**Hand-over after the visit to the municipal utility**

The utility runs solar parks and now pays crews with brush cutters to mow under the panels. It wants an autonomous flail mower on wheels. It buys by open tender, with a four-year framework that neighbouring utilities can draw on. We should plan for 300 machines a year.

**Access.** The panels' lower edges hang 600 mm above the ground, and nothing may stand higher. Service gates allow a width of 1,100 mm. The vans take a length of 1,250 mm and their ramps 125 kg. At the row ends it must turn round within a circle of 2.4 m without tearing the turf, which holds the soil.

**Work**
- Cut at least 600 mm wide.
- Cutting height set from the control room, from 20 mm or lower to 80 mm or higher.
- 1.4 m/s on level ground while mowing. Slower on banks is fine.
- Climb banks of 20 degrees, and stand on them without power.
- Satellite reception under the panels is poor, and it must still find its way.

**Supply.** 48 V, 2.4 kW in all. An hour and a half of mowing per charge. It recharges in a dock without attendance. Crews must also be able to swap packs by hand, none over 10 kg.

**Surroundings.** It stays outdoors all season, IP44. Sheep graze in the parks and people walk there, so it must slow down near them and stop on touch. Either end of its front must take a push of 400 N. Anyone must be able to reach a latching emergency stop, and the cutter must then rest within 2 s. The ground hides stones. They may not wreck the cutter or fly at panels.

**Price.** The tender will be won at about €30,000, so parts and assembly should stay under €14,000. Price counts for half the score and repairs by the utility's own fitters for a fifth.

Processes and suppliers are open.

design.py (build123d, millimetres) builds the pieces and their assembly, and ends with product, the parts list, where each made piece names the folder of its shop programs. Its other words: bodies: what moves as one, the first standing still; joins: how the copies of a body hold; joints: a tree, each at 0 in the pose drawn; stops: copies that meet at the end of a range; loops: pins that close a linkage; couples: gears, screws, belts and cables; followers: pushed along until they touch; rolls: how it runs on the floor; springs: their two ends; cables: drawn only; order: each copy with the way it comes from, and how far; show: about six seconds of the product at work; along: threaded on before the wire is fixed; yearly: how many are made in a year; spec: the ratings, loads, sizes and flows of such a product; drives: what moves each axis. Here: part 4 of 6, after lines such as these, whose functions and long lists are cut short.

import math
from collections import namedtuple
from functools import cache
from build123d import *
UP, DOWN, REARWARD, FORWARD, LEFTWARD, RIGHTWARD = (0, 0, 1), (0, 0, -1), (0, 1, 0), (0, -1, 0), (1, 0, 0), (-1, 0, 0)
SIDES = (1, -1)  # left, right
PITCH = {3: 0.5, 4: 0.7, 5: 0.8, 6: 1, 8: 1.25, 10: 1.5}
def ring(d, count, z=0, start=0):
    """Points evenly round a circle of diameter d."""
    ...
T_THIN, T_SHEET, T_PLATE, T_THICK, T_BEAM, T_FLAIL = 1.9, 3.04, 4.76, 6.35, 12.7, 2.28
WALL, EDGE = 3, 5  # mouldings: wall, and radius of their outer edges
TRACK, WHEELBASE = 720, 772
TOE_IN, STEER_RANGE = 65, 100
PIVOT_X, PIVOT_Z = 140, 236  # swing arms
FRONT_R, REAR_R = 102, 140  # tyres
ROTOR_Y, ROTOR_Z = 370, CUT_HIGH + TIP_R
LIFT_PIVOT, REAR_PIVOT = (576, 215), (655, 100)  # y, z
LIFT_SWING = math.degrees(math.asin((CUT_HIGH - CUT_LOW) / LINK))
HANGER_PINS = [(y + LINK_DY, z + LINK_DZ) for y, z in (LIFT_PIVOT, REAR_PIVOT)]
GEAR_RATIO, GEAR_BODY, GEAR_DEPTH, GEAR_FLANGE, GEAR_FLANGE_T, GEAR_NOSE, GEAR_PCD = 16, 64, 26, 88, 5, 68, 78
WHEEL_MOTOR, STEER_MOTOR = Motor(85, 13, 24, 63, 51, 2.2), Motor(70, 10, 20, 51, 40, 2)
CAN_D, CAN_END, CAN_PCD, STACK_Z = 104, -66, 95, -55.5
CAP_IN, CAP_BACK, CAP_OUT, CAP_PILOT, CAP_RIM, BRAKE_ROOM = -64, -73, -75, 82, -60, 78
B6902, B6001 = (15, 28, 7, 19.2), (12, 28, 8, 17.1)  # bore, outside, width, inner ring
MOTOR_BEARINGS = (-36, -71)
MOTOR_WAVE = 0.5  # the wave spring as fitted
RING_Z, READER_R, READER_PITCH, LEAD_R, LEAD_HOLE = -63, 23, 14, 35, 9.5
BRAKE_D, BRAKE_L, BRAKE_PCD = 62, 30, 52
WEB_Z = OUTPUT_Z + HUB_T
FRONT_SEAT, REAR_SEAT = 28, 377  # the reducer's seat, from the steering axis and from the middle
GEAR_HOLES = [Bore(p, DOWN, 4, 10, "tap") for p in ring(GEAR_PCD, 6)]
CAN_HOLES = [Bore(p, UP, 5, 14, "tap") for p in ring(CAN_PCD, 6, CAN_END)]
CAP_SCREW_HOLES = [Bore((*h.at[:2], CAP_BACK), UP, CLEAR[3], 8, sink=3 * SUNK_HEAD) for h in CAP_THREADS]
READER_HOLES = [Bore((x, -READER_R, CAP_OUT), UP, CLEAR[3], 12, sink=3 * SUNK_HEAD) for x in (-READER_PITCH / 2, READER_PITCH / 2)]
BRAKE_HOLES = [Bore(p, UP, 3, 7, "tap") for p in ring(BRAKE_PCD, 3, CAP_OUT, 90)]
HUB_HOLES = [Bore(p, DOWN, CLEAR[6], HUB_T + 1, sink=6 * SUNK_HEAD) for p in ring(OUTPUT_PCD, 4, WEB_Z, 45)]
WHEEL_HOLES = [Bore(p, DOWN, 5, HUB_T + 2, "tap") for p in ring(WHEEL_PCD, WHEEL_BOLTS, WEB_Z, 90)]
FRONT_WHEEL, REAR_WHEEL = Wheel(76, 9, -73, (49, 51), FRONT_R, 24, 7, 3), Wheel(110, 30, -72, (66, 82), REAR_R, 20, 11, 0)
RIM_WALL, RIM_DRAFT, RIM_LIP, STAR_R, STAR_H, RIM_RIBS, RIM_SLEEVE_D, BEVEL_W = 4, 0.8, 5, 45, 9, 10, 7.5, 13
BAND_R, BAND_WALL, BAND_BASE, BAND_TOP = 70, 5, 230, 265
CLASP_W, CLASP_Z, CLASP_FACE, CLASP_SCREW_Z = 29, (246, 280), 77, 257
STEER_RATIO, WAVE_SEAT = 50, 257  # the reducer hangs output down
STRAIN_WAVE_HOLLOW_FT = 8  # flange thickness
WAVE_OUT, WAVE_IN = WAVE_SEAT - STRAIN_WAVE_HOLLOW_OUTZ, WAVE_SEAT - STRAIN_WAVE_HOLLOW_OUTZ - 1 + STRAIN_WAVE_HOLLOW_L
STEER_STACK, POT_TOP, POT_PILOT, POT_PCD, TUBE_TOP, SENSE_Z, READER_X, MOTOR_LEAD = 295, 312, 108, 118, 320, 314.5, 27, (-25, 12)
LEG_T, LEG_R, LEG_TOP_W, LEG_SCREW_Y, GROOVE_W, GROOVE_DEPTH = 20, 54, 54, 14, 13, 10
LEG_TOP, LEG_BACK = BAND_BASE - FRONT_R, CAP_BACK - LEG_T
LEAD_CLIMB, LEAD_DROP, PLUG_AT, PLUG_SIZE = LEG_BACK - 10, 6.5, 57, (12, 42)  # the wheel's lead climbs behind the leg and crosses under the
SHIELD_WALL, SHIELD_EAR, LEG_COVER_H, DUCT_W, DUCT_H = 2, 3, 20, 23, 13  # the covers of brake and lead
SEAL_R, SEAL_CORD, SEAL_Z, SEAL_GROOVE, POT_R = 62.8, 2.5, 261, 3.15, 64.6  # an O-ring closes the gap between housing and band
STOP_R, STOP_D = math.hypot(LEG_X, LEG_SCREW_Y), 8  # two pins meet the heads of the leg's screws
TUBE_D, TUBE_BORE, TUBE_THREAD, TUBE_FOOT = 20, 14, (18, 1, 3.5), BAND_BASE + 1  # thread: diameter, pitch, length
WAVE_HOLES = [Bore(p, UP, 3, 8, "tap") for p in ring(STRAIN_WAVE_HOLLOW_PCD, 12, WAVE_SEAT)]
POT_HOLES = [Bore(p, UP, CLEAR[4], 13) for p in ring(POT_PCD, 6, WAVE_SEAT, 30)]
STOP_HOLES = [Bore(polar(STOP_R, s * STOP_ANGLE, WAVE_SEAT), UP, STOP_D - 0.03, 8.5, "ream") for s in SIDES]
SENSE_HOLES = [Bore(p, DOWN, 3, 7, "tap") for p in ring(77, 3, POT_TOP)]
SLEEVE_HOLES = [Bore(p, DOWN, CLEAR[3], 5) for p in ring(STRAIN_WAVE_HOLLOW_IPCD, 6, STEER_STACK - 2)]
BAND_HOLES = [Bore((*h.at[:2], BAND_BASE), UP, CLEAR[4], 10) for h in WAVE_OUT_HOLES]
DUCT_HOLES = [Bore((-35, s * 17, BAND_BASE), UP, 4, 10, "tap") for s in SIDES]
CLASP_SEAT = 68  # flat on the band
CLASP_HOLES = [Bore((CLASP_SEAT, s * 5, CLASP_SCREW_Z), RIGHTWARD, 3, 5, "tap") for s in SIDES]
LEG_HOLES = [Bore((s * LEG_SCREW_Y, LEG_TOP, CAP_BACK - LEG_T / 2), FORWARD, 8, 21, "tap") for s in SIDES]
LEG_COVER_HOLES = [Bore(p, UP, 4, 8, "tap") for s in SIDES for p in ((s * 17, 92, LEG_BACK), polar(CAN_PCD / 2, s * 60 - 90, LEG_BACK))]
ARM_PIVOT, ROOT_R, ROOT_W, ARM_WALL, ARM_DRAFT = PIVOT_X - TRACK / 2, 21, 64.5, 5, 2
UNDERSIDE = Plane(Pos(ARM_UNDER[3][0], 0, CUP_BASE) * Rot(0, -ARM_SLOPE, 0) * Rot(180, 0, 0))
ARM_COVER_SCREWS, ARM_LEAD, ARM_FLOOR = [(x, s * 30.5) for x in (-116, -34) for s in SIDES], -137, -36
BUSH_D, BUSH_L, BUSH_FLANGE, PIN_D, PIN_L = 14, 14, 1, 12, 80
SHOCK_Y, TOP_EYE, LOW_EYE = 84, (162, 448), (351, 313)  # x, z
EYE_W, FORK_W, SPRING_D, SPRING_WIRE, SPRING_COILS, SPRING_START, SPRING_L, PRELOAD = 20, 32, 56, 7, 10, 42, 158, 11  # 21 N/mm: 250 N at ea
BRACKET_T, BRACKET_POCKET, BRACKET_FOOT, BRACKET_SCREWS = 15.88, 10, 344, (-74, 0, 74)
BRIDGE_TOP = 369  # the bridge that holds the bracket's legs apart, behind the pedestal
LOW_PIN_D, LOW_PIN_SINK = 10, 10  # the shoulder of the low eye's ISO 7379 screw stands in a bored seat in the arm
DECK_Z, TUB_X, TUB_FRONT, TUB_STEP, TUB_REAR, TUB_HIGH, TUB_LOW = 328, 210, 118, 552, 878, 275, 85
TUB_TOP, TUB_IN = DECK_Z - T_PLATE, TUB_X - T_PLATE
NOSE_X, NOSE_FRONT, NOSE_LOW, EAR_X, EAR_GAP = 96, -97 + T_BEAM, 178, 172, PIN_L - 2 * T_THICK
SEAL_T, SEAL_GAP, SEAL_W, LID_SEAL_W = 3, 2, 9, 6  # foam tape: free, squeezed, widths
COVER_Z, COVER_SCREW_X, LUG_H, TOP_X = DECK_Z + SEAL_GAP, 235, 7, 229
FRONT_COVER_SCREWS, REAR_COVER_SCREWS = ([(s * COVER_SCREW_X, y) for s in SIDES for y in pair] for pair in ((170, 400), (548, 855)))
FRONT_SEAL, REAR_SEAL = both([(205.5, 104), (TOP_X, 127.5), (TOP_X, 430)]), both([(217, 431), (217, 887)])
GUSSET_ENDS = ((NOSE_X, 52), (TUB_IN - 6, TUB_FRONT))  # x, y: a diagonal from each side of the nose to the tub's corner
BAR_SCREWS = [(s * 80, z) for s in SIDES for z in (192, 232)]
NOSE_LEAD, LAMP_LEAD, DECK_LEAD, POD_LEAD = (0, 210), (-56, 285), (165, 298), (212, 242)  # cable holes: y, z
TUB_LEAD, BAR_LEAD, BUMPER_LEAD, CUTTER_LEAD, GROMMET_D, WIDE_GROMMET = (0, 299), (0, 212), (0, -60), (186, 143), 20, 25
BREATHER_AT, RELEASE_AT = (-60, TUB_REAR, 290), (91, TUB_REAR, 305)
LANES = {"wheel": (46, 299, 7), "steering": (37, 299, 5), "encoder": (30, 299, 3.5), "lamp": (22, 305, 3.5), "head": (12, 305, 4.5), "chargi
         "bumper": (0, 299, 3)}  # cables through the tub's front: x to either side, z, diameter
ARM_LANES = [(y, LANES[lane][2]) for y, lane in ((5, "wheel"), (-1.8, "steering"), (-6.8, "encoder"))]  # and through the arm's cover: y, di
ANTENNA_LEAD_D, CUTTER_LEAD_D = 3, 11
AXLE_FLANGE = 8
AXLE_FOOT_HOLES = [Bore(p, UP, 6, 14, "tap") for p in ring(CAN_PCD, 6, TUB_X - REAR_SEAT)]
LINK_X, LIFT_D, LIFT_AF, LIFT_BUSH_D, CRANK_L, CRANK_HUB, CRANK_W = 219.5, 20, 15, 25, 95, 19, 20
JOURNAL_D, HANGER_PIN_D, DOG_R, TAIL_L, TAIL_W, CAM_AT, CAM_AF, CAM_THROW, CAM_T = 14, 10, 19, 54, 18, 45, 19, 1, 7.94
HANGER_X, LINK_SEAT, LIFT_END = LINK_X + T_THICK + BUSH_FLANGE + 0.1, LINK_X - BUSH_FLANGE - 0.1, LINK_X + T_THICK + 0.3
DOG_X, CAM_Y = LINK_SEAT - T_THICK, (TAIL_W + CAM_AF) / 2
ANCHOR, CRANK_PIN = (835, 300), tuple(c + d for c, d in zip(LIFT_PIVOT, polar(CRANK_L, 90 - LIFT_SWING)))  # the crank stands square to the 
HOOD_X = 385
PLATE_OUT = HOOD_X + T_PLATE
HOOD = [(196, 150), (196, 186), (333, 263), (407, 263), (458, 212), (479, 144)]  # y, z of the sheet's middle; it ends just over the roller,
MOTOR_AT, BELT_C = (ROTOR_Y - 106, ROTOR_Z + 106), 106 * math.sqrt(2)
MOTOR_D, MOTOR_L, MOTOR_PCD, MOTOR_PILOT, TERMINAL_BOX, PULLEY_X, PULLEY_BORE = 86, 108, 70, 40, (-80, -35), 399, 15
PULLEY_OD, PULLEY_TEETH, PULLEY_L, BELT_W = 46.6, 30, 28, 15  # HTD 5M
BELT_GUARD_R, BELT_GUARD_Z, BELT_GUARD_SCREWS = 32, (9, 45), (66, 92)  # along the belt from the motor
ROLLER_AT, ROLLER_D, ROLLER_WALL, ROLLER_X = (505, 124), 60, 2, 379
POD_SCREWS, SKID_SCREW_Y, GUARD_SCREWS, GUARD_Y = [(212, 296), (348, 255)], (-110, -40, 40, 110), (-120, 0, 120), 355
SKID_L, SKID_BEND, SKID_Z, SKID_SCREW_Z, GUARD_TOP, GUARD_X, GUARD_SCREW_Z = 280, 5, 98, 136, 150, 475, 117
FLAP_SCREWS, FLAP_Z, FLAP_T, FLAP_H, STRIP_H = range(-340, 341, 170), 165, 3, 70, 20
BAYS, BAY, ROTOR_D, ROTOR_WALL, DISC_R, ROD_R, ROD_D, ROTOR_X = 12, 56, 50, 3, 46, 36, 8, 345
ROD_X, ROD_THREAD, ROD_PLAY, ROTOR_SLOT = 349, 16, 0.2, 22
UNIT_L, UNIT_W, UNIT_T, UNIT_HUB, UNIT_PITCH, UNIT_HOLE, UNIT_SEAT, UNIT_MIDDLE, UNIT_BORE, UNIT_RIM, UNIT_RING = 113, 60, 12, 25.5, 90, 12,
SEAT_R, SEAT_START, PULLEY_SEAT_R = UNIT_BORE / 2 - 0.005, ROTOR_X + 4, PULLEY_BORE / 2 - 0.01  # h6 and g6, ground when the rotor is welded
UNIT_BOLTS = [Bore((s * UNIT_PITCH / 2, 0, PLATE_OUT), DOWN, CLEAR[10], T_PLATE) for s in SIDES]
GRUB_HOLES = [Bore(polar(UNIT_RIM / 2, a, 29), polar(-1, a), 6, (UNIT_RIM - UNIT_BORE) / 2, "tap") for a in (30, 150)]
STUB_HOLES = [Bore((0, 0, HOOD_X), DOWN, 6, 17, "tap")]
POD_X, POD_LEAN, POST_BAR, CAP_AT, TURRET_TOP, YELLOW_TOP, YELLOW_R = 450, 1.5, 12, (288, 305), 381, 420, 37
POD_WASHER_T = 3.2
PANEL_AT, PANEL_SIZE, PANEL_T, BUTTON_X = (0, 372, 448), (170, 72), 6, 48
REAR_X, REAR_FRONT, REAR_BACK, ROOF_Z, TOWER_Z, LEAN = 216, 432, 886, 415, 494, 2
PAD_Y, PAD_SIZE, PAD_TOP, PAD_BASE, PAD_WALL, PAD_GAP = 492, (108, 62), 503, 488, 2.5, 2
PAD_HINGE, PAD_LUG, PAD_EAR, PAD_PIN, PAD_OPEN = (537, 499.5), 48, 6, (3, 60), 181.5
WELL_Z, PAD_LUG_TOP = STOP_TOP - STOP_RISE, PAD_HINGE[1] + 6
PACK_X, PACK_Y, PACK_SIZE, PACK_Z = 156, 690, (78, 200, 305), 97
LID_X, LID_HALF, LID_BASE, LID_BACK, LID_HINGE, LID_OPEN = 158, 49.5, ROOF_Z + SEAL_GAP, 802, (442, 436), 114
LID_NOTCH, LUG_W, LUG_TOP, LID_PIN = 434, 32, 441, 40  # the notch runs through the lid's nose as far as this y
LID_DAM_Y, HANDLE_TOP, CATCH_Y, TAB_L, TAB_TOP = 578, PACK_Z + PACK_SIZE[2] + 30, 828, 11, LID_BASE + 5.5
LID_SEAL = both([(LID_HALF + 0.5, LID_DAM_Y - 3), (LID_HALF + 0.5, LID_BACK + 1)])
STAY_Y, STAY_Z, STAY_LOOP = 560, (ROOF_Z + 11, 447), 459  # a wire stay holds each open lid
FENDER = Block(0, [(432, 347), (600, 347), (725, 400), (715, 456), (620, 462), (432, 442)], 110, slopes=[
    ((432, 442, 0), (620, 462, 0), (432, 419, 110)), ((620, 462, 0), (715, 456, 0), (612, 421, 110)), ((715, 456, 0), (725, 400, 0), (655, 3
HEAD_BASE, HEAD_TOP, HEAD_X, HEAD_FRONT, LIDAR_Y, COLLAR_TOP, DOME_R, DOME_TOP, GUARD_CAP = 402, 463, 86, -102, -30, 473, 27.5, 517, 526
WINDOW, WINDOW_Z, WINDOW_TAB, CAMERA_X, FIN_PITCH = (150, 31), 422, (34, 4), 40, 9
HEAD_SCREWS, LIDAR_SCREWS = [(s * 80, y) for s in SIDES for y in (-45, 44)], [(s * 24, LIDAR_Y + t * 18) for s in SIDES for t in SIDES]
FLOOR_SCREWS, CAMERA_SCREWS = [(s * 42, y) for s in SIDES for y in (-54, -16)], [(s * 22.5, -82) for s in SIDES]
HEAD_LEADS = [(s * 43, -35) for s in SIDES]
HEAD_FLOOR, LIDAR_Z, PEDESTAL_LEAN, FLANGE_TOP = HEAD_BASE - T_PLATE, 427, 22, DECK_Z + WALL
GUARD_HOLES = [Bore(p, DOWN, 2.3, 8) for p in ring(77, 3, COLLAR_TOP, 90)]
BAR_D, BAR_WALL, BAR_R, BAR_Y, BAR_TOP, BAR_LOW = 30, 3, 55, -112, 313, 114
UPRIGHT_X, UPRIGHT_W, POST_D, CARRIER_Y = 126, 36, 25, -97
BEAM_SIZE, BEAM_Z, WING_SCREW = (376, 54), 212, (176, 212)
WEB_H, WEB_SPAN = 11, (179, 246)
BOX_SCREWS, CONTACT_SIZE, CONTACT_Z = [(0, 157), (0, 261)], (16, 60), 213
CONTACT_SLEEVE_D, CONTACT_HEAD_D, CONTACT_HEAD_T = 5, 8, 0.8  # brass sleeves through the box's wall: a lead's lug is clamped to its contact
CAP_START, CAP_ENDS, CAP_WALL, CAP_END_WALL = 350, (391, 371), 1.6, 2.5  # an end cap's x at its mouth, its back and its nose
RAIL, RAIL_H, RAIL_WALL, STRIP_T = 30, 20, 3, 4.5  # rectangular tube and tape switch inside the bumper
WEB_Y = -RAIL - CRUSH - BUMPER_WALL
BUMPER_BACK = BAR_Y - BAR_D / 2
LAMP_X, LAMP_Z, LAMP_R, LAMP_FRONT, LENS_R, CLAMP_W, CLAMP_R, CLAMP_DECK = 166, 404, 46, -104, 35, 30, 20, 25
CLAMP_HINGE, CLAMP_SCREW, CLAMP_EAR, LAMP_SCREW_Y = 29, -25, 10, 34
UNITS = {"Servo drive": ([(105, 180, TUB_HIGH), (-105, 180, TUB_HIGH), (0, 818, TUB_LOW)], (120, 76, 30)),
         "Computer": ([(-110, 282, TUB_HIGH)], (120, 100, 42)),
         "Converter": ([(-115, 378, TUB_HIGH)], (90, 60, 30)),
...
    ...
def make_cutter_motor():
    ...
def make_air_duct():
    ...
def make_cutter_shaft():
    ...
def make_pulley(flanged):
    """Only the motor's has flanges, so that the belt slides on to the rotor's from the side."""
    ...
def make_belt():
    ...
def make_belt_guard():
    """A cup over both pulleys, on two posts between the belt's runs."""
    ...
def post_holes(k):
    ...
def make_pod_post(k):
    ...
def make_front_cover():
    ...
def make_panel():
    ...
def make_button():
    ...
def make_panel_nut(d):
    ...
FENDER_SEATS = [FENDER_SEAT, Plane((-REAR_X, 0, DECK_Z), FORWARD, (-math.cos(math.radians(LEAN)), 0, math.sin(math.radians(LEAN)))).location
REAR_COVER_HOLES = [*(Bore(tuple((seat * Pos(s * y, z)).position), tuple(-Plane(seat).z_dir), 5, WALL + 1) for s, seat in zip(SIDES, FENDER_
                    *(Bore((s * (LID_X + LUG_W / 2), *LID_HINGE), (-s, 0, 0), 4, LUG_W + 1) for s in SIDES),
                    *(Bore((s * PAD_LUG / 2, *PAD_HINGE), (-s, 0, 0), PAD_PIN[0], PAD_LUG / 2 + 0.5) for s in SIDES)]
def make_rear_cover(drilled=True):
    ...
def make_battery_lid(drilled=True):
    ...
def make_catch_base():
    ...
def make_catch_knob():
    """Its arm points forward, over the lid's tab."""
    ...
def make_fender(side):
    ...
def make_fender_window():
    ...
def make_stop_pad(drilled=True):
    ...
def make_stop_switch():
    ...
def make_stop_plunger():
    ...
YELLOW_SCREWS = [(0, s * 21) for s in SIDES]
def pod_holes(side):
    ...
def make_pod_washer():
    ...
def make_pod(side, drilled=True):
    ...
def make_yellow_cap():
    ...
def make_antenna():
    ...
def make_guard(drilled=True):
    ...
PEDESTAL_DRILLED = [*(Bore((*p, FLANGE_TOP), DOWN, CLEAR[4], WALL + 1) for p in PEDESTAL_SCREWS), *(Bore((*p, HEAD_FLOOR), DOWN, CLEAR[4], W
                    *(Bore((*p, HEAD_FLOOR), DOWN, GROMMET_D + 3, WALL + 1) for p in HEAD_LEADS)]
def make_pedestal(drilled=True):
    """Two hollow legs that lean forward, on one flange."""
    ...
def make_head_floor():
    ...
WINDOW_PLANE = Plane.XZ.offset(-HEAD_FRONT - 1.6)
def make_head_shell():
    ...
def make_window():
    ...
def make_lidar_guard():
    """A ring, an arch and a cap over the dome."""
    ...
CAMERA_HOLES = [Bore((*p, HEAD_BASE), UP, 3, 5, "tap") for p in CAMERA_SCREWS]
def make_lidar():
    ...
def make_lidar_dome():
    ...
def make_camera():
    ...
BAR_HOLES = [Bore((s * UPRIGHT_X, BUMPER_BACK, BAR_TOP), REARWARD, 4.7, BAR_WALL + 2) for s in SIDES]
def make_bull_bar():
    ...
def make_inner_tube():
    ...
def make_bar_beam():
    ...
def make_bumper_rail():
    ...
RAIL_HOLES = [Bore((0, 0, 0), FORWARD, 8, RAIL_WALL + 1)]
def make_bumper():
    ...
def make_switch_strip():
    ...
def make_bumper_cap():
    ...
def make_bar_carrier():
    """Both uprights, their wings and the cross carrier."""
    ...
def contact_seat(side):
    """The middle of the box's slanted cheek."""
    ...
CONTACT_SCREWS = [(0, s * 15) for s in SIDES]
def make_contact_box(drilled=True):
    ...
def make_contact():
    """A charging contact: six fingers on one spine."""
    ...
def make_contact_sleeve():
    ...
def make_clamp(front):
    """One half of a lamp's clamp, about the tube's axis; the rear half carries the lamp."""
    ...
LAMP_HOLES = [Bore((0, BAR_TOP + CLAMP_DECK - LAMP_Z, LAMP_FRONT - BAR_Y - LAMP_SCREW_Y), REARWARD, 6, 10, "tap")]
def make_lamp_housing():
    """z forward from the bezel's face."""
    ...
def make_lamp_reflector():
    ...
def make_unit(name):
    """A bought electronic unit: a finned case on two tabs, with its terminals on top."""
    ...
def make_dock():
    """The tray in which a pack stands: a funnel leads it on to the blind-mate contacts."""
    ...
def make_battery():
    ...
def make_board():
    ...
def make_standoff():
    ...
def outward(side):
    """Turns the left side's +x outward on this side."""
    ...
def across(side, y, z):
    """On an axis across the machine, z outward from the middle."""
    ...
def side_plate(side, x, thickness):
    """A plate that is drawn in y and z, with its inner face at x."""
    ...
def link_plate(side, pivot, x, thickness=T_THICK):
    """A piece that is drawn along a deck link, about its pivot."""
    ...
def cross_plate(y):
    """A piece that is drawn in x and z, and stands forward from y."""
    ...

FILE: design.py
def seats(places, holes, back=0):
    """The places of screws that go into these holes through so much grip."""
    return [place * facing(h.at, h.along) * Pos(0, 0, back) for place in places for h in holes]


def damper(side):
    way = Vector(side * (LOW_EYE[0] - TOP_EYE[0]), 0, LOW_EYE[1] - TOP_EYE[1])
    return Plane((side * TOP_EYE[0], SHOCK_Y, TOP_EYE[1]), Vector(REARWARD).cross(way), way).location


HERE = [Location()]
GROMMETS = [*(side_plate(s, NOSE_X - T_PLATE, T_PLATE) * Pos(LAMP_LEAD) for s in SIDES), Pos(*BUMPER_LEAD, NOSE_LOW), *(Pos(*p, HEAD_FLOOR) for p in HEAD_LEADS)]
NOSE_GROMMETS = [side_plate(s, NOSE_X - T_PLATE, T_PLATE) * Pos(NOSE_LEAD) for s in SIDES]
DECK_GROMMETS = [side_plate(s, TUB_IN, T_PLATE) * Pos(DECK_LEAD) for s in SIDES]
GUSSET_START, GUSSET_WAY = Vector(GUSSET_ENDS[0]), (Vector(GUSSET_ENDS[1]) - Vector(GUSSET_ENDS[0])).normalized()
GUSSETS = [Plane((s * GUSSET_START.X, GUSSET_START.Y), (s * GUSSET_WAY.X, GUSSET_WAY.Y), (GUSSET_WAY.Y, -s * GUSSET_WAY.X)).location * Pos(0, 0, (s - 1) * T_THICK / 2) for s in SIDES]
RELEASE = facing(RELEASE_AT, FORWARD)
BREATHER = facing(BREATHER_AT, FORWARD)
CATCHES = [Pos(s * LID_X, CATCH_Y, ROOF_Z) for s in SIDES]
LINK_STUDS = [across(s, *REAR_PIVOT) for s in SIDES]
CORNERS = [Pos(s * TRACK / 2, 0, 0) * outward(s) for s in SIDES]
ARMS = [Pos(s * TRACK / 2, 0, 0) for s in SIDES]
CARRIERS = [c * Rot(0, 0, -s * TOE_IN) for s, c in zip(SIDES, CORNERS)]
FRONT_DRIVES = [c * Pos(FRONT_SEAT, 0, FRONT_R) * Plane.YZ.location for c in CARRIERS]
REAR_DRIVES = [across(s, WHEELBASE, REAR_R) * Pos(0, 0, REAR_SEAT) for s in SIDES]
DRIVES = FRONT_DRIVES + REAR_DRIVES
WHEELS = [d * Pos(0, 0, WEB_Z) for d in DRIVES]
DAMPERS = [damper(s) for s in SIDES]
WAVE_AT = Pos(0, 0, WAVE_SEAT) * Rot(180, 0, 0)
STEER_READERS = [c * Pos(READER_X, 0, POT_TOP + T_THIN) * Rot(0, 0, 90) for c in CORNERS]
LIFT = across(1, *LIFT_PIVOT) * Rot(0, 0, -LIFT_SWING)
CRANK = LIFT * Rot(0, 0, 90)
RAM_X = T_THICK / 2 - CRANK_W / 2
RAM_WAY = Vector(0, CRANK_PIN[0] - ANCHOR[0], CRANK_PIN[1] - ANCHOR[1])
RAM = Plane((RAM_X, *ANCHOR), Vector(LEFTWARD).cross(RAM_WAY), RAM_WAY).location
ROTOR_ENDS = [across(s, ROTOR_Y, ROTOR_Z) for s in SIDES]
ROTOR_BEARINGS = [r * Pos(0, 0, HOOD_X) * Rot(180, 0, 0) for r in ROTOR_ENDS]
ROLLER_ENDS = [across(s, *ROLLER_AT) for s in SIDES]
CUTTER_MOTOR = across(1, *MOTOR_AT) * Pos(0, 0, HOOD_X)
PULLEYS = [p * Pos(0, 0, PULLEY_X) for p in (ROTOR_ENDS[0], across(1, *MOTOR_AT))]
BELT_GUARD = CUTTER_MOTOR * Pos(0, 0, T_PLATE) * Rot(0, 0, BELT_SLOPE)
RODS = [ROTOR_ENDS[0] * Pos(p) for p in ring(2 * ROD_R, 4, 0, -90)]
FLAIL_ANGLES = [(bay, 90 * (bay % 2) + half) for bay in range(BAYS) for half in (0, 180)]
FLAILS = [Pos((bay - (BAYS - 1) / 2) * BAY, ROTOR_Y, ROTOR_Z) * Rot(angle, 0, 0) * Pos(0, 0, -ROD_R) for bay, angle in FLAIL_ANGLES]
GUARDS = [Pos(0, GUARD_Y, 0) * outward(s) for s in SIDES]
CAPS = [Pos(s * CAP_AT[0], CAP_AT[1], TURRET_TOP) for s in SIDES]
FLAP_Y = HOOD[0][0] - T_THIN / 2
CARRIER_AT = cross_plate(CARRIER_Y)
CONTACTS = [CARRIER_AT * contact_seat(s) for s in SIDES]
CONTACT_SLEEVES = [c * facing((*p, -WALL), UP) for c in CONTACTS for p in CONTACT_SCREWS]
CLAMPS = [Pos(s * LAMP_X, BAR_Y, BAR_TOP) for s in SIDES]
LAMPS = [Pos(s * LAMP_X, 0, LAMP_Z) * cross_plate(LAMP_FRONT) for s in SIDES]
BUTTONS = [Pos(s * BUTTON_X, *PANEL_AT[1:]) for s in SIDES]
LIDAR = Pos(0, LIDAR_Y, 0)
STOP = Pos(0, PAD_Y, WELL_Z)
BUMPER_AT = Pos(0, BUMPER_BACK, BAR_LOW)

if __name__ == "__main__":
    tub_side, arm_ear, arm_cover, pivot_bush, spring, spring_seat = make_tub_side(), make_arm_ear(), make_arm_cover(), make_bush(PIN_D, BUSH_L), make_spring(), make_spring_seat()
    lift_arm, rear_link, end_plate, hanger, disc, rod, flail = make_lift_arm(), make_rear_link(), make_end_plate(), make_hanger(), make_rotor_disc(), make_flail_rod(), make_flail()
    lid, fender_window, inner_tube, bumper_cap, washer = make_battery_lid(), make_fender_window(), make_inner_tube(), make_bumper_cap(), sleeve(24, 8.4, 0, 2)

    def at(places, piece):
        return [place * piece for place in places]

    assembly = Compound(children=[
        # frame
        make_tub_floor(),  # Tub floor-1
        *at([side_plate(s, TUB_IN, T_PLATE) for s in SIDES], tub_side),  # Tub side
        Pos(0, 0, TUB_TOP) * make_top_plate(),  # Top plate-1
        make_nose(),  # Nose-1
        cross_plate(NOSE_START) * make_nose_plate(),  # Nose plate-1
        cross_plate(TUB_FRONT) * make_nose_back(),  # Nose back-1
        *at(GUSSETS, make_nose_gusset()),  # Nose gusset
        Pos(0, 0, NOSE_LOW - T_SHEET) * make_nose_cover(),  # Nose cover-1
        *at(seats(HERE, NOSE_HOLES, T_SHEET), button_screw(5, 8)),  # Nose cover screw
        *at([outward(s) * cross_plate(y) for s in SIDES for y in (-EAR_GAP / 2, EAR_GAP / 2 + T_THICK)], arm_ear),  # Arm ear
        side_plate(1, RAM_X - T_THICK / 2, T_THICK) * make_anchor(),  # Actuator anchor-1
        *at([facing((x, SHOCK_Y, TUB_TOP), UP) for x in BRACKET_SCREWS], clinch_nut(6)),  # Clinch nut
        *at([facing((x, y, z - T_SHEET), UP) for x, y, z in FLOOR_POINTS], clinch_nut(4)),  # Floor nut
        *at(GROMMETS, grommet(GROMMET_D, T_PLATE)),  # Grommet
        *at(NOSE_GROMMETS, grommet(WIDE_GROMMET, T_PLATE)),  # Nose grommet
        Pos(*CUTTER_LEAD, TUB_HIGH - T_SHEET) * membrane_grommet(GROMMET_D, T_SHEET, (0, CUTTER_LEAD_D)),  # Motor grommet-1
        *at(DECK_GROMMETS, membrane_grommet(GROMMET_D, T_PLATE, (0, ANTENNA_LEAD_D))),  # Antenna grommet
        cross_plate(TUB_FRONT + T_SHEET) * make_cable_entry(),  # Cable entry-1
        BREATHER * make_breather(),  # Breather-1
        BREATHER * Pos(0, 0, -T_SHEET) * make_panel_nut(12),  # Breather nut-1
        RELEASE * make_button(),  # Release button-1
        RELEASE * Pos(0, 0, -T_SHEET) * make_panel_nut(22),  # Release button nut-1
        cross_plate(SHOCK_Y + BRACKET_T / 2) * make_shock_bracket(),  # Shock bracket-1
        *at([facing((x, SHOCK_Y, BRACKET_FOOT), DOWN) for x in BRACKET_SCREWS if x], cap_screw(6, 25)),  # Bracket screw
        facing((0, SHOCK_Y, BRIDGE_TOP), DOWN) * cap_screw(6, 50),  # Bridge screw-1
        # swing arms
        ARMS[0] * make_arm(1),  # Left arm-1
        ARMS[1] * make_arm(-1),  # Right arm-1
        *at([c * UNDERSIDE.location for c in CORNERS], arm_cover),  # Arm cover
        *at([c * UNDERSIDE.location * Pos(ARM_LEAD, 0) for c in CORNERS], membrane_grommet(WIDE_GROMMET, T_THIN, *ARM_LANES)),  # Arm grommet
        *at(seats(CORNERS, ARM_COVER_HOLES, T_THIN), button_screw(4, 10)),  # Arm cover screw
        *at([facing((s * PIVOT_X, t * ROOT_W / 2, PIVOT_Z), (0, -t, 0)) for s in SIDES for t in SIDES], pivot_bush),  # Pivot bush
        *at([facing((s * PIVOT_X, -PIN_L / 2, PIVOT_Z), REARWARD) for s in SIDES], shoulder_screw(PIN_D, PIN_L)),  # Arm pin
        *at([facing((s * PIVOT_X, PIN_L / 2, PIVOT_Z), FORWARD) for s in SIDES], lock_nut(10)),  # Arm pin nut
        *at(DAMPERS, make_damper_body()),  # Damper body
        *at(DAMPERS, make_damper_rod()),  # Damper rod
        *at([d * Pos(0, 0, SPRING_START) for d in DAMPERS], spring),  # Spring
        *at([d * Pos(0, 0, SPRING_START + SPRING_L) for d in DAMPERS], spring_seat),  # Spring seat
        *at([facing((s * TOP_EYE[0], SHOCK_Y - FORK_W / 2, TOP_EYE[1]), REARWARD) for s in SIDES], shoulder_screw(8, FORK_W)),  # Top eye pin
        *at([facing((s * TOP_EYE[0], SHOCK_Y + FORK_W / 2, TOP_EYE[1]), FORWARD) for s in SIDES], lock_nut(6)),  # Top eye nut
        *at([facing((s * LOW_EYE[0], PAD_FACE + EYE_W, LOW_EYE[1]), FORWARD) for s in SIDES], shoulder_screw(LOW_PIN_D, EYE_W + LOW_PIN_SINK)),  # Low eye pin
        # steering
        *at(CORNERS, make_steering_housing()),  # Steering housing
        *at([c * Pos(0, 0, SEAL_Z) for c in CORNERS], make_steering_seal()),  # Steering seal
        *at(seats(CORNERS, POT_HOLES), cap_screw(4, 20)),  # Steering housing screw
        *at([p * Pos(0, 0, -STOP_HOLES[0].depth) for p in seats(CORNERS, STOP_HOLES)], dowel(STOP_D, 24)),  # Steering stop
        *at([c * WAVE_AT for c in CORNERS], make_strain_wave_hollow_housing()),  # Steering reducer housing
        *at([c * WAVE_AT for c in CARRIERS], make_strain_wave_hollow_output()),  # Steering reducer output
        *at([c * WAVE_AT for c in CORNERS], make_strain_wave_hollow_input_shaft()),  # Steering reducer input
        *at(seats(CORNERS, WAVE_HOLES, STRAIN_WAVE_HOLLOW_FT), cap_screw(3, 14)),  # Steering reducer screw
        *at(CORNERS, make_rotor_sleeve()),  # Rotor sleeve
        *at(seats(CORNERS, SLEEVE_HOLES), cap_screw(3, 8)),  # Sleeve screw
        *at([c * Pos(0, 0, STEER_STACK) for c in CORNERS], make_stator(STEER_MOTOR)),  # Steering stator
        *at([c * Pos(0, 0, STEER_STACK) for c in CORNERS], make_windings(STEER_MOTOR)),  # Steering windings
        *at([c * Pos(0, 0, STEER_STACK) for c in CORNERS], make_magnet_ring(STEER_MOTOR)),  # Steering rotor
        *at([c * Pos(0, 0, POT_TOP) for c in CORNERS], make_encoder_plate()),  # Encoder plate
        *at(seats(CORNERS, SENSE_HOLES, T_THIN), button_screw(3, 8)),  # Encoder plate screw
        *at(STEER_READERS, make_reader()),  # Steering encoder head
        *at(seats(STEER_READERS, READER_THREADS, T_THIN), button_screw(3, 6)),  # Steering encoder screw
        *at(CARRIERS, sleeve(41, TUBE_D + 0.05, SENSE_Z, TUBE_TOP - 0.5)),  # Steering encoder ring
        *at(CARRIERS, make_steering_band()),  # Steering band
        *at(CARRIERS, make_centring_ring()),  # Centring ring
        *at(seats(CARRIERS, BAND_HOLES), button_screw(4, 12)),  # Band screw
        *at(CARRIERS, make_cable_tube()),  # Cable tube
        *at([c * Plane.YZ.location for c in CARRIERS], make_clasp()),  # Clasp
        *at(seats(CARRIERS, CLASP_HOLES, CLASP_FACE - CLASP_SEAT), button_screw(3, 12)),  # Clasp screw
        *at(FRONT_DRIVES, make_wheel_leg()),  # Wheel leg
        *at(seats(FRONT_DRIVES, LEG_HOLES, WAVE_OUT - BAND_BASE), cap_screw(8, 25)),  # Leg screw
        *at([d * Pos(0, 0, LEG_BACK) * Rot(0, 180, 0) for d in FRONT_DRIVES], make_leg_cover()),  # Leg cover
        *at(seats(FRONT_DRIVES, LEG_COVER_HOLES, SHIELD_EAR), button_screw(4, 10)),  # Leg cover screw
        *at([d * Pos(0, PLUG_AT, LEAD_CLIMB) * Rot(-90, 0, 0) for d in FRONT_DRIVES], make_wheel_plug()),  # Wheel plug
        *at([c * Pos(0, 0, BAND_BASE) * Rot(180, 0, 0) for c in CARRIERS], make_cable_guard()),  # Cable guard
        *at(seats(CARRIERS, DUCT_HOLES, SHIELD_EAR), button_screw(4, 10)),  # Cable guard screw
        *at(ARMS, make_cup_lid()),  # Cup lid
        # wheel drives
        *at(DRIVES, make_motor_housing()),  # Motor housing
        *at(DRIVES, make_end_cap()),  # End cap
        *at(seats(DRIVES, CAP_SCREW_HOLES), sunk_screw(3, 16)),  # End cap screw
        *at(DRIVES, make_motor_shaft()),  # Motor shaft
        *at([d * Pos(0, 0, STACK_Z) for d in DRIVES], make_stator(WHEEL_MOTOR)),  # Wheel stator
        *at([d * Pos(0, 0, STACK_Z) for d in DRIVES], make_windings(WHEEL_MOTOR)),  # Wheel windings
        *at([d * Pos(0, 0, STACK_Z) for d in DRIVES], make_magnet_ring(WHEEL_MOTOR)),  # Wheel rotor
        *at([d * Pos(0, 0, z) for d in DRIVES for z in MOTOR_BEARINGS], inner_ring(B6902)),  # Motor bearing inner ring
        *at([d * Pos(0, 0, z) for d in DRIVES for z in MOTOR_BEARINGS], outer_ring(B6902)),  # Motor bearing outer ring
        *at([d * Pos(0, 0, MOTOR_BEARINGS[1]) for d in DRIVES], sleeve(27.6, 23, -MOTOR_WAVE, 0)),  # Motor wave spring
        *at([d * Pos(0, LEAD_R, CAP_OUT) for d in DRIVES], sleeve(LEAD_HOLE + 0.5, LANES["wheel"][2], 1, 7)),  # Lead seal
        *at(DRIVES, sleeve(32, 18.06, RING_Z, STACK_Z - 2)),  # Wheel encoder ring
        *at([d * Pos(0, -READER_R, CAP_IN) for d in DRIVES], make_reader()),  # Wheel encoder head
        *at(seats(DRIVES, READER_HOLES), sunk_screw(3, 16)),  # Wheel encoder screw
        *at(DRIVES, make_reducer_housing()),  # Wheel reducer housing
        *at(DRIVES, make_reducer_output()),  # Wheel reducer output
        *at(DRIVES, make_reducer_input()),  # Wheel reducer input

        *at(seats(DRIVES, GEAR_HOLES, GEAR_FLANGE_T), cap_screw(4, 14)),  # Wheel reducer screw
        *at(seats(FRONT_DRIVES, CAN_HOLES, CAN_END - CAP_BACK + LEG_T), cap_screw(5, 40)),  # Front drive screw
        *at(seats(REAR_DRIVES, CAN_HOLES, CAN_END - CAP_BACK + AXLE_FLANGE), cap_screw(5, 25)),  # Rear drive screw
        *at(DRIVES, make_brake_body()),  # Brake body
        *at(DRIVES, make_brake_disc()),  # Brake disc
        *at(seats(DRIVES, BRAKE_HOLES, BRAKE_L), cap_screw(3, 35)),  # Brake screw
        *at(REAR_DRIVES, make_axle_tube()),  # Axle tube
        *at(seats(REAR_DRIVES, AXLE_FOOT_HOLES, T_PLATE), button_screw(6, 16)),  # Axle screw
        *at(DRIVES, make_wheel_hub()),  # Wheel hub
        *at(seats(DRIVES, HUB_HOLES), sunk_screw(6, 14)),  # Hub screw
        *at(WHEELS[:2], make_rim(FRONT_WHEEL)),  # Front rim
        *at(WHEELS[:2], make_tyre(FRONT_WHEEL)),  # Front tyre
        *at(WHEELS[2:], make_rim(REAR_WHEEL)),  # Rear rim
        *at(WHEELS[2:], make_tyre(REAR_WHEEL)),  # Rear tyre
        *at(seats(DRIVES, WHEEL_HOLES), sleeve(RIM_SLEEVE_D + 0.08, 5.4, 0, RIM_WALL)),  # Wheel sleeve
        *at(seats(DRIVES, WHEEL_HOLES, RIM_WALL), button_screw(5, 12)),  # Wheel screw
        # deck lift
        LIFT * make_lift_shaft(),  # Lift shaft-1
        *at([across(s, *LIFT_PIVOT) * Pos(0, 0, TUB_X) for s in SIDES], make_lift_bush()),  # Lift bush
        *at([link_plate(s, LIFT_PIVOT, DOG_X) for s in SIDES], make_lift_dog()),  # Lift dog
        *at([link_plate(s, LIFT_PIVOT, LINK_SEAT, CAM_T) * Pos(CAM_AT, CAM_Y) for s in SIDES], make_lift_cam()),  # Lift cam
        *at([LIFT * facing((*CAM_SCREW, s * (LINK_SEAT + CAM_T)), (0, 0, -s)) for s in SIDES], button_screw(8, 14)),  # Cam screw
        *at([link_plate(s, LIFT_PIVOT, LINK_X) for s in SIDES], lift_arm),  # Lift arm
        *at([across(s, *p) * facing((0, 0, LINK_X), UP) for s in SIDES for p in (LIFT_PIVOT, REAR_PIVOT)], make_bush(JOURNAL_D, 6)),  # Link bush
        *at([across(s, *LIFT_PIVOT) * Pos(0, 0, LIFT_END) for s in SIDES], washer),  # Lift washer
        *at([across(s, *LIFT_PIVOT) * Pos(0, 0, LIFT_END + 2) for s in SIDES], button_screw(8, 16)),  # Lift screw
        CRANK * make_crank(),  # Crank-1
        CRANK * facing((1 - CRANK_HUB, 0, 0), RIGHTWARD) * dowel(6, 2 * CRANK_HUB - 2),  # Crank pin-1
        *at([link_plate(s, REAR_PIVOT, LINK_X) for s in SIDES], rear_link),  # Rear link
        *at(LINK_STUDS, make_link_stud()),  # Link stud
        *at([p * facing((0, 0, TUB_IN), UP) for p in LINK_STUDS], button_screw(8, 35)),  # Link screw
        *at([p * Pos(0, 0, LIFT_END) for p in LINK_STUDS], washer),  # Link washer
        *at([p * Pos(0, 0, LIFT_END + 2) for p in LINK_STUDS], lock_nut(8)),  # Link nut
        *at([across(s, *p) * Pos(0, 0, LINK_X + T_THICK + 6) for s in SIDES for p in HANGER_PINS], shoulder_screw(HANGER_PIN_D, 6)),  # Hanger pin
        *at([across(s, *p) * facing((0, 0, LINK_X), UP) for s in SIDES for p in HANGER_PINS], thin_nut(8)),  # Hanger nut
        RAM * make_ram_housing(),  # Actuator housing-1
        RAM * make_ram_rod(),  # Actuator rod-1
        *at([facing((RAM_X + 10, *p), RIGHTWARD) for p in (ANCHOR, CRANK_PIN)], shoulder_screw(6, 20)),  # Actuator pin
        *at([facing((RAM_X - 10, *p), LEFTWARD) for p in (ANCHOR, CRANK_PIN)], lock_nut(5)),  # Actuator nut
        # deck
        make_hood(),  # Hood-1
        *at([side_plate(s, HOOD_X, T_PLATE) for s in SIDES], end_plate),  # End plate
        *at([side_plate(s, HANGER_X, T_PLATE) for s in SIDES], hanger),  # Hanger
        *at([across(s, *p) * facing((0, 0, HANGER_X), UP) for s in SIDES for p in HANGER_PINS], make_bush(HANGER_PIN_D, 4)),  # Hanger bush
        Pos(0, 0, FLAP_Z) * cross_plate(FLAP_Y) * make_flap(),  # Flap-1
        Pos(0, 0, FLAP_Z) * cross_plate(FLAP_Y - FLAP_T) * make_flap_strip(),  # Flap strip-1
        *at([facing((x, FLAP_Y - FLAP_T - T_THIN, FLAP_Z), REARWARD) for x in FLAP_SCREWS], button_screw(5, 14)),  # Flap screw
        *at([facing((x, FLAP_Y + T_THIN, FLAP_Z), FORWARD) for x in FLAP_SCREWS], lock_nut(5)),  # Flap nut
        ROTOR_ENDS[0] * make_rotor_tube(),  # Rotor tube-1
        *at([ROTOR_ENDS[0] * Pos(0, 0, (k - BAYS / 2) * BAY) for k in range(BAYS + 1)], disc),  # Rotor disc
        ROTOR_ENDS[0] * make_drive_journal(),  # Drive journal-1
        ROTOR_ENDS[1] * make_idle_journal(),  # Idle journal-1
        *at(RODS, rod),  # Flail rod
        *at([r * facing((0, 0, s * ((BAYS * BAY + T_SHEET) / 2 + ROD_PLAY)), (0, 0, -s)) for r in RODS for s in SIDES], lock_nut(ROD_D)),  # Rod nut
        *at(FLAILS, flail),  # Flail
        *at(ROTOR_BEARINGS, make_bearing_housing()),  # Bearing housing
        *at(seats(ROTOR_ENDS, UNIT_BOLTS), button_screw(10, 30)),  # Bearing housing screw
        *at([r * facing((*h.at[:2], HOOD_X - UNIT_T), UP) for r in ROTOR_ENDS for h in UNIT_BOLTS], lock_nut(10)),  # Bearing housing nut
        *at(ROTOR_BEARINGS, make_insert_inner_ring()),  # Rotor bearing inner ring
        *at(ROTOR_BEARINGS, make_insert_outer_ring()),  # Rotor bearing outer ring
        *at(seats(ROTOR_BEARINGS, GRUB_HOLES, 6 - UNIT_RIM / 2 + SEAT_R), set_screw(6, 6)),  # Bearing set screw
        CUTTER_MOTOR * make_cutter_motor(),  # Cutter motor-1
        CUTTER_MOTOR * make_cutter_shaft(),  # Cutter motor shaft-1
        *at(seats([CUTTER_MOTOR], MOTOR_HOLES, T_PLATE), cap_screw(6, 16)),  # Cutter motor screw
        CUTTER_MOTOR * make_air_duct(),  # Air duct-1
        PULLEYS[0] * make_pulley(False),  # Rotor pulley-1
        PULLEYS[1] * make_pulley(True),  # Pulley-1
        *at([p * facing((PULLEY_BORE / 2 + 7, 0, PULLEY_L - 4), RIGHTWARD) for p in PULLEYS], set_screw(5, 8)),  # Pulley screw
        PULLEYS[1] * Rot(0, 0, BELT_SLOPE) * make_belt(),  # Belt-1
        BELT_GUARD * make_belt_guard(),  # Belt guard-1
        *at([BELT_GUARD * Pos(x, 0, BELT_GUARD_Z[1]) for x in BELT_GUARD_SCREWS], cap_screw(4, 50)),  # Belt guard screw
        ROLLER_ENDS[0] * make_roller_tube(),  # Roller tube-1
        *at(ROLLER_ENDS, make_roller_plug()),  # Roller plug
        *at(ROLLER_ENDS, make_roller_stub()),  # Roller stub
        *at([r * Pos(0, 0, ROLLER_X - B6001[2]) for r in ROLLER_ENDS], inner_ring(B6001)),  # Roller bearing inner ring
        *at([r * Pos(0, 0, ROLLER_X - B6001[2]) for r in ROLLER_ENDS], outer_ring(B6001)),  # Roller bearing outer ring
        *at(seats(ROLLER_ENDS, STUB_HOLES, T_PLATE), button_screw(6, 16)),  # Roller screw
        *at(GUARDS, make_skid()),  # Skid
        *at([g * facing((PLATE_OUT + T_SHEET, y, SKID_SCREW_Z), RIGHTWARD) for g in GUARDS for y in SKID_SCREW_Y], button_screw(5, 8)),  # Skid screw
        *at(GUARDS, make_guard()),  # Guard
        *at(seats(GUARDS, GUARD_DRILLED), button_screw(5, 8)),  # Guard screw
        *at([across(s, *POD_SCREWS[0]) for s in SIDES], make_pod_post(0)),  # Front pod post
        *at([across(s, *POD_SCREWS[1]) for s in SIDES], make_pod_post(1)),  # Rear pod post
        *at(seats([across(s, *p) for s in SIDES for p in POD_SCREWS], post_holes(0)[:1], T_PLATE), button_screw(5, 14)),  # Post screw
        make_pod(1),  # Left pod-1
        make_pod(-1),  # Right pod-1
        *at(seats(HERE, [pod_holes(s)[0] for s in SIDES]), make_pod_washer()),  # Pod washer
        *at([place for s in SIDES for h, grip in zip(pod_holes(s), (POD_WASHER_T, 0)) for place in seats(HERE, [h], grip)], sunk_screw(5, 14)),  # Pod screw
        *at(CAPS, make_yellow_cap()),  # Antenna cap
        *at([c * facing((*p, -WALL), UP) for c in CAPS for p in YELLOW_SCREWS], tapping_screw(4.2, 13)),  # Antenna cap screw
        *at(CAPS, make_antenna()),  # Antenna
        *at([c * Pos(0, 0, -WALL) for c in CAPS], make_panel_nut(12)),  # Antenna nut
        # covers
        Pos(0, 0, DECK_Z) * foam_seal(FRONT_SEAL, SEAL_W),  # Front seal-1
        Pos(0, 0, DECK_Z) * foam_seal(REAR_SEAL, SEAL_W),  # Rear seal-1
        make_front_cover(),  # Front cover-1
        *at([Pos(*p, DECK_Z + LUG_H) for p in FRONT_COVER_SCREWS], cap_screw(4, 12)),  # Front cover screw
        Pos(PANEL_AT) * make_panel(),  # Panel-1
        *at([b * Pos(0, 0, PANEL_T) for b in BUTTONS], make_button()),  # Button
        *at([b * Pos(0, 0, -WALL) for b in BUTTONS], make_panel_nut(22)),  # Button nut
        make_rear_cover(),  # Rear cover-1
        *at([facing((*p, TUB_TOP), UP) for p in REAR_COVER_SCREWS], tapping_screw(4.2, 13)),  # Rear cover screw
        FENDER_SEATS[0] * make_fender(1),  # Left fender-1
        FENDER_SEATS[1] * make_fender(-1),  # Right fender-1
        *at([FENDER_SEATS[0] * Pos(0, 0, FENDER.top - 1), FENDER_SEATS[1] * Pos(0, 0, FENDER.top + 2) * Rot(0, 180, 0)], fender_window),  # Fender window
        *at([facing(Vector(h.at) + Vector(h.along) * WALL, -Vector(h.along)) for h in REAR_COVER_HOLES[:4]], tapping_screw(4.2, 13)),  # Fender screw
        *at([Pos(s * LID_X, 0, 0) for s in SIDES], lid),  # Battery lid
        *at([across(s, *LID_HINGE) * Pos(0, 0, LID_X - LID_PIN / 2) for s in SIDES], dowel(4, LID_PIN)),  # Lid pin
        *at([Pos(s * LID_X, 0, ROOF_Z) for s in SIDES], foam_seal(LID_SEAL, LID_SEAL_W)),  # Lid seal
        *at([facing((s * LID_X, STAY_Y, z), along) for s in SIDES for z, along in zip(STAY_Z, (DOWN, UP))], tapping_screw(4.2, 9.5)),  # Stay screw
        *at(CATCHES, make_catch_base()),  # Catch base
        *at(CATCHES, make_catch_knob()),  # Catch knob
        *at([c * Pos(0, 0, -WALL - 2) for c in CATCHES], washer),  # Catch washer
        *at([c * facing((0, 0, -WALL - 2), UP) for c in CATCHES], lock_nut(8)),  # Catch nut
        STOP * make_stop_switch(),  # Stop switch-1
        STOP * make_stop_plunger(),  # Stop plunger-1
        STOP * Pos(0, 0, -WALL) * make_panel_nut(22),  # Stop switch nut-1
        Pos(0, PAD_Y, 0) * make_stop_pad(),  # Stop pad-1
        across(1, *PAD_HINGE) * Pos(0, 0, -PAD_PIN[1] / 2) * dowel(*PAD_PIN),  # Pad pin-1
        # sensor head
        make_pedestal(),  # Pedestal-1
        *at(seats(HERE, PEDESTAL_DRILLED[:4]), cap_screw(4, 8)),  # Pedestal screw
        Pos(0, 0, HEAD_FLOOR) * make_head_floor(),  # Head floor-1
        *at([facing((*p, HEAD_FLOOR - WALL), UP) for p in FLOOR_SCREWS], cap_screw(4, 8)),  # Head floor screw
        make_head_shell(),  # Head shell-1
        *at([facing((*p, HEAD_FLOOR), UP) for p in HEAD_SCREWS], tapping_screw(4.2, 16)),  # Head screw
        WINDOW_PLANE.location * Pos(0, WINDOW_Z) * make_window(),  # Window-1
        make_camera(),  # Camera-1
        *at(seats(HERE, CAMERA_HOLES, T_PLATE), sunk_screw(3, 8)),  # Camera screw
        LIDAR * make_lidar(),  # Lidar-1
        LIDAR * make_lidar_dome(),  # Lidar dome-1
        *at([Pos(p) for p in LIDAR_SCREWS], sleeve(8, 3.2, HEAD_BASE, LIDAR_Z)),  # Lidar spacer
        *at([facing((*p, HEAD_FLOOR), UP) for p in LIDAR_SCREWS], sunk_screw(3, 35)),  # Lidar screw
        LIDAR * make_lidar_guard(),  # Lidar guard-1
        *at(seats([LIDAR], GUARD_HOLES, 4), tapping_screw(2.9, 9.5)),  # Lidar guard screw
        # bull bar
        make_bull_bar(),  # Bull bar-1
        *at([Pos(s * UPRIGHT_X, 0, 0) for s in SIDES], inner_tube),  # Inner tube
        cross_plate(NOSE_FRONT) * make_bar_beam(),  # Bar beam-1
        BUMPER_AT * make_bumper_rail(),  # Bumper rail-1
        BUMPER_AT * cross_plate(0) * sleeve(RAIL_HOLES[0].d + 0.4, LANES["bumper"][2], -2, RAIL_WALL + 1),  # Rail grommet-1
        BUMPER_AT * Pos(0, WEB_Y, 0) * make_switch_strip(),  # Bumper switch-1
        BUMPER_AT * make_bumper(),  # Bumper-1
        *at([BUMPER_AT * Rot(0, 90 - 90 * s, 0) * Plane.YZ.offset(CAP_START).location for s in SIDES], bumper_cap),  # Bumper cap
        CARRIER_AT * make_bar_carrier(),  # Bar carrier-1
        *at([CARRIER_AT * Pos(p) for p in BAR_SCREWS], cap_screw(6, 20)),  # Bar screw
        *at([CARRIER_AT * Pos(s * WING_SCREW[0], WING_SCREW[1], WALL) for s in SIDES], cap_screw(5, 10)),  # Wing screw
        *at(seats(HERE, BAR_HOLES, WALL), tapping_screw(5.5, 13)),  # Upright screw
        CARRIER_AT * make_contact_box(),  # Contact box-1
        *at([CARRIER_AT * facing((*p, WEB_H - WALL), UP) for p in BOX_SCREWS], tapping_screw(4.2, 13)),  # Contact box screw
        *at(CONTACTS, make_contact()),  # Charging contact
        *at(CONTACT_SLEEVES, make_contact_sleeve()),  # Contact sleeve
        *at([p * Pos(0, 0, CONTACT_HEAD_T) for p in CONTACT_SLEEVES], cap_screw(3, 8)),  # Contact screw
        *at(CLAMPS, make_clamp(False)),  # Lamp bracket
        *at(CLAMPS, make_clamp(True)),  # Lamp clamp
        *at([c * Pos(-CLAMP_W / 2, 0, CLAMP_HINGE) * Plane.YZ.location for c in CLAMPS], dowel(4, CLAMP_W)),  # Clamp pin
        *at([c * facing((0, CLAMP_EAR, CLAMP_SCREW), FORWARD) for c in CLAMPS], button_screw(4, 25)),  # Clamp screw
        *at([c * facing((0, -CLAMP_EAR, CLAMP_SCREW), REARWARD) for c in CLAMPS], lock_nut(4)),  # Clamp nut
        *at(LAMPS, make_lamp_housing()),  # Lamp
        *at(LAMPS, make_lamp_reflector()),  # Lamp reflector
        *at(LAMPS, sleeve(2 * LENS_R + 4, 2 * LENS_R - 3, -8, -2)),  # Lamp seal
        *at(LAMPS, cone(LENS_R - 1, LENS_R - 1, -6, -2)),  # Lamp lens
        *at(seats(LAMPS, LAMP_HOLES, 8), cap_screw(6, 16)),  # Lamp screw
        # electrics
        *at([Pos(p) for p in UNITS["Servo drive"][0]], make_unit("Servo drive")),  # Servo drive
        *at([Pos(p) for p in UNITS["Computer"][0]], make_unit("Computer")),  # Computer
        *at([Pos(p) for p in UNITS["Converter"][0]], make_unit("Converter")),  # Converter
        *at([Pos(p) for p in UNITS["Rotor drive"][0]], make_unit("Rotor drive")),  # Rotor drive
        *at([Pos(p) for p in UNITS["Contactor"][0]], make_unit("Contactor")),  # Contactor
        *at([Pos(p) for p in UNITS["Pack switch"][0]], make_unit("Pack switch")),  # Pack switch
        *at([Pos(p) for p in UNITS["Fuse"][0]], make_unit("Fuse")),  # Fuse
        *at([Pos(p) for p in UNITS["Fuse block"][0]], make_unit("Fuse block")),  # Fuse block
        *at([Pos(p) for p in UNITS["Charge diode"][0]], make_unit("Charge diode")),  # Charge diode
        *at([Pos(p) * Pos(0, 0, TAB_T) for p in FLOOR_POINTS], cap_screw(4, 10)),  # Floor screw
        *at([Pos(s * PACK_X, PACK_Y, TUB_LOW) for s in SIDES], make_dock()),  # Battery dock
        *at([Pos(s * PACK_X, PACK_Y, PACK_Z) for s in SIDES], make_battery()),  # Battery
        *at([Pos(p) for p in BOARD_POINTS], make_standoff()),  # Standoff
        Pos(*BOARD_AT, TUB_HIGH + BOARD_LIFT) * make_board(),  # Safety board-1
        *at([Pos(p) * Pos(0, 0, BOARD_LIFT + BOARD_T) for p in BOARD_POINTS], cap_screw(3, 6)),  # Board screw
    ])


# ======== the product

def made(name, material, finish):
    return {name: {"folder": name.lower().replace(" ", "_"), "material": material, "finish": finish}}


def bought(name, what, finish=None, material=None, grams=None, holes=(), threads=()):
    tapped = [{"male": False, "d": h.d, "pitch": PITCH[h.d], "from": list(h.at), "to": list(Vector(h.at) + Vector(h.along) * h.depth)} for h in holes]
    entry = {"bought": what, "finish": finish, "material": material, "grams": grams, "threads": [*tapped, *threads]}
    return {name: {key: value for key, value in entry.items() if value}}


def thread(d, pitch, z0, z1, male=True):
    return {"male": male, "d": d, "pitch": pitch, "from": [0, 0, z0], "to": [0, 0, z1]}


def pivot_screw(name, d, length):
    size, reach = SHOULDER[d][:2]
    return bought(name, f"shoulder screw {d} x {length}, M{size}, ISO 7379, class 12.9, zinc flake", "zinc steel", "alloy steel", threads=[thread(size, PITCH[size], -length, -length - reach)])


def panel_nut(name, d):
    return bought(name, f"panel nut M{d} x 1", "nickel", "brass", threads=[thread(d, 1, 0, -4, False)])


def frameless(name, what, grams):
    return {**bought(f"{name} stator", what, "steel", "laminated silicon steel", grams[0]), **bought(f"{name} windings", what, "copper", "copper, potted", grams[1]),
            **bought(f"{name} rotor", what, "nickel", "steel ring with neodymium magnets", grams[2])}


SHEET_AL, BAR_AL, STEEL = "aluminium 5052-H32", "aluminium 6061-T6", "structural steel S355"
GREY, LIGHT, BLACK, DARK_PAINT, GREY_PAINT, BRIGHT = "#767c89 plastic", "#9aa2b4 plastic", "#26282e plastic", "#25272d paint", "#6f7580 paint", "aluminium"
ANODISED = "#1f2024 anodised"
WAVE = "strain wave reducer, hollow unit 20, 50 to 1, 25 N m, bore 21"
PLANETARY = "planetary wheel reducer 64, 16 to 1, 40 N m and 80 peak, sealed flange output on taper roller bearings"
DAMPER, RAM_NAME = "coil-over damper 232 eye to eye, stroke 40, without spring", "electric linear actuator 24 V, 1500 N, 6 mm/s, stroke 50, self-locking, end switches and reed pulses"
CUTTER, BRAKE = "brushless motor 48 V 1600 W, 6000 rpm, 2.5 N m, 86 mm, IP65, fan cooled, Hall sensors and thermistor", "spring-applied servo brake 3.2 N m, 24 V 10 W, bore 10 with flat, 62 x 30"
LAMP, LIDAR_NAME = "LED spotlight 24 V 15 W, 92 mm, IP67", "dome lidar 360 degrees, 24 V 6.5 W, Ethernet, IP67"
STOP_NAME = "emergency stop 22 mm, head 30, latches and twists to release, 2 NC 10 A, IEC 60947-5-5, IP67"
UNIT_NAME = "self-aligning flange bearing unit UCFL 204, sealed, 8500 rpm on an h6 shaft"
CATCH = "stop lock 24 with four detents, M8 stud"
# Machine screws and nuts without a nylon ring go in with thread locker, and the flanges of the wheel drives and axle tubes with sealant.
FASTENERS = {
    "Clinch nut": "CLINCH M6", "Bracket screw": "ISO4762 M6x25", "Arm cover screw": "ISO7380 M4x10", "Arm pin nut": "ISO7040 M10", "Top eye nut": "ISO7040 M6",
    "Steering housing screw": "ISO4762 M4x20", "Steering stop": "ISO2338 8x24", "Steering reducer screw": "ISO4762 M3x14", "Sleeve screw": "ISO4762 M3x8",
    "Encoder plate screw": "ISO7380 M3x8", "Steering encoder screw": "ISO7380 M3x6", "Band screw": "ISO7380 M4x12", "Leg screw": "ISO4762 M8x25",
    "Leg cover screw": "ISO7380 M4x10", "Cable guard screw": "ISO7380 M4x10", "End cap screw": "ISO10642 M3x16", "Nose cover screw": "ISO7380 M5x8",
    "Wheel encoder screw": "ISO10642 M3x16", "Wheel reducer screw": "ISO4762 M4x14", "Front drive screw": "ISO4762 M5x40", "Rear drive screw": "ISO4762 M5x25",
    "Brake screw": "ISO4762 M3x35", "Axle screw": "ISO7380 M6x16", "Hub screw": "ISO10642 M6x14", "Lift screw": "ISO7380 M8x16", "Cam screw": "ISO7380 M8x14",
    "Link screw": "ISO7380 M8x35", "Link nut": "ISO7040 M8",
    "Hanger nut": "ISO4035 M8", "Catch nut": "ISO7040 M8", "Stay screw": "TAPPING 4.2x9.5", "Front cover screw": "ISO4762 M4x12", "Actuator nut": "ISO7040 M5", "Rod nut": "ISO7040 M8",
    "Flap screw": "ISO7380 M5x14", "Flap nut": "ISO7040 M5", "Bearing housing screw": "ISO7380 M10x30", "Bearing housing nut": "ISO7040 M10", "Bearing set screw": "ISO4026 M6x6",
    "Cutter motor screw": "ISO4762 M6x16", "Pulley screw": "ISO4026 M5x8",
    "Belt guard screw": "ISO4762 M4x50", "Roller screw": "ISO7380 M6x16", "Skid screw": "ISO7380 M5x8", "Post screw": "ISO7380 M5x14", "Pod screw": "ISO10642 M5x14",
    "Antenna cap screw": "TAPPING 4.2x13", "Rear cover screw": "TAPPING 4.2x13", "Fender screw": "TAPPING 4.2x13", "Head floor screw": "ISO4762 M4x8",
    "Head screw": "TAPPING 4.2x16", "Camera screw": "ISO10642 M3x8", "Lidar screw": "ISO10642 M3x35", "Lidar guard screw": "TAPPING 2.9x9.5", "Contact box screw": "TAPPING 4.2x13",
    "Contact screw": "ISO4762 M3x8", "Clamp screw": "ISO7380 M4x25", "Clamp nut": "ISO10511 M4", "Lamp screw": "ISO4762 M6x16",
    "Floor nut": "CLINCH M4", "Floor screw": "ISO4762 M4x10", "Board screw": "ISO4762 M3x6"}
BLACK_FASTENERS = {"Clasp screw": "ISO7380 M3x12", "Wheel screw": "ISO7380 M5x12", "Pedestal screw": "ISO4762 M4x8", "Bar screw": "ISO4762 M6x20", "Wing screw": "ISO4762 M5x10",
                   "Upright screw": "TAPPING 5.5x13", "Guard screw": "ISO7380 M5x8"}
MADE = [
    (SHEET_AL, DARK_PAINT, "Tub floor", "Tub side", "Top plate", "Nose", "Nose plate", "Nose back", "Nose gusset", "Nose cover", "Arm ear", "Actuator anchor"),
    ("aluminium A356", GREY_PAINT, "Left arm", "Right arm"),
    (SHEET_AL, GREY_PAINT, "Arm cover", "Head floor"),
    (SHEET_AL, BRIGHT, "Encoder plate"),
    (BAR_AL, GREY_PAINT, "Steering band", "Clasp"),
    (BAR_AL, "#4b505b paint", "Shock bracket"),
    (BAR_AL, ANODISED, "Wheel leg", "Motor housing", "End cap", "Axle tube", "Wheel hub"),
    (BAR_AL, BRIGHT, "Steering housing", "Rotor sleeve", "Cable tube", "Spring seat", "Air duct", "Roller tube", "Roller plug", "Front pod post", "Rear pod post", "Crank"),
    ("aluminium 6063-T6", "#d5dbe6 paint", "Bull bar", "Inner tube", "Bumper rail"),
    (SHEET_AL, "#d5dbe6 paint", "Bar beam"),
    ("steel C45", "blackened steel", "Motor shaft"),
    ("steel C45", "zinc steel", "Lift shaft", "Flail rod"),
    ("stainless steel 303", "steel", "Roller stub", "Link stud", "Centring ring"),
    (STEEL, DARK_PAINT, "Hood", "End plate", "Hanger", "Skid", "Flap strip", "Lift arm", "Lift dog", "Rear link", "Rotor tube", "Rotor disc", "Drive journal", "Idle journal"),
    (STEEL, "zinc steel", "Lift cam"),
    ("alloy steel 42CrMo4", "zinc steel", "Flail"),
    ("spring steel", "#f2b21c paint", "Spring"),
    ("brass C360", "brass", "Charging contact"),
    ("acetal (POM)", BLACK, "Lift bush"),
    ("ASA", GREY, "Front cover", "Rear cover", "Left fender", "Right fender", "Battery lid", "Left pod", "Right pod", "Head shell", "Contact box"),
    ("TPU", LIGHT, "Cup lid"),
    ("ASA", "#f7c600 plastic", "Antenna cap"),
    ("ASA", "#a3202e plastic", "Stop pad"),
    ("PA6-GF30", "#6b707c plastic", "Bar carrier", "Pedestal"),
    ("PA6-GF30", BLACK, "Front rim", "Rear rim"),
    ("PP", "#34363d plastic", "Guard", "Belt guard", "Leg cover", "Cable guard"),
    ("PA12", LIGHT, "Lamp bracket", "Lamp clamp"),
    ("PA12", GREY, "Lidar guard"),
    ("acrylic", "#121317 plastic", "Window", "Fender window"),
    ("acrylic", "#434a5a plastic", "Panel"),
    ("rubber NR", "black rubber", "Front tyre", "Rear tyre", "Flap"),
    ("rubber EPDM", "black rubber", "Bumper", "Bumper cap"),
    ("FR4", "green", "Safety board")]
PIECES = [
    *(made(name, material, finish) for material, finish, *names in MADE for name in names),
    *(bought(name, what) for name, what in FASTENERS.items()),
    *(bought(name, what, "blackened steel") for name, what in BLACK_FASTENERS.items()),

    bought("Bridge screw", "ISO4762 M6x50", "zinc steel"),
    pivot_screw("Arm pin", PIN_D, PIN_L), pivot_screw("Top eye pin", 8, FORK_W), pivot_screw("Low eye pin", LOW_PIN_D, EYE_W + LOW_PIN_SINK),
    pivot_screw("Hanger pin", HANGER_PIN_D, 6), pivot_screw("Actuator pin", 6, 20),
    *(bought(name, f"slit rubber grommet for a {hole} mm hole in a 5 mm panel", "black rubber", "rubber EPDM") for name, hole in (("Grommet", GROMMET_D), ("Nose grommet", WIDE_GROMMET))),
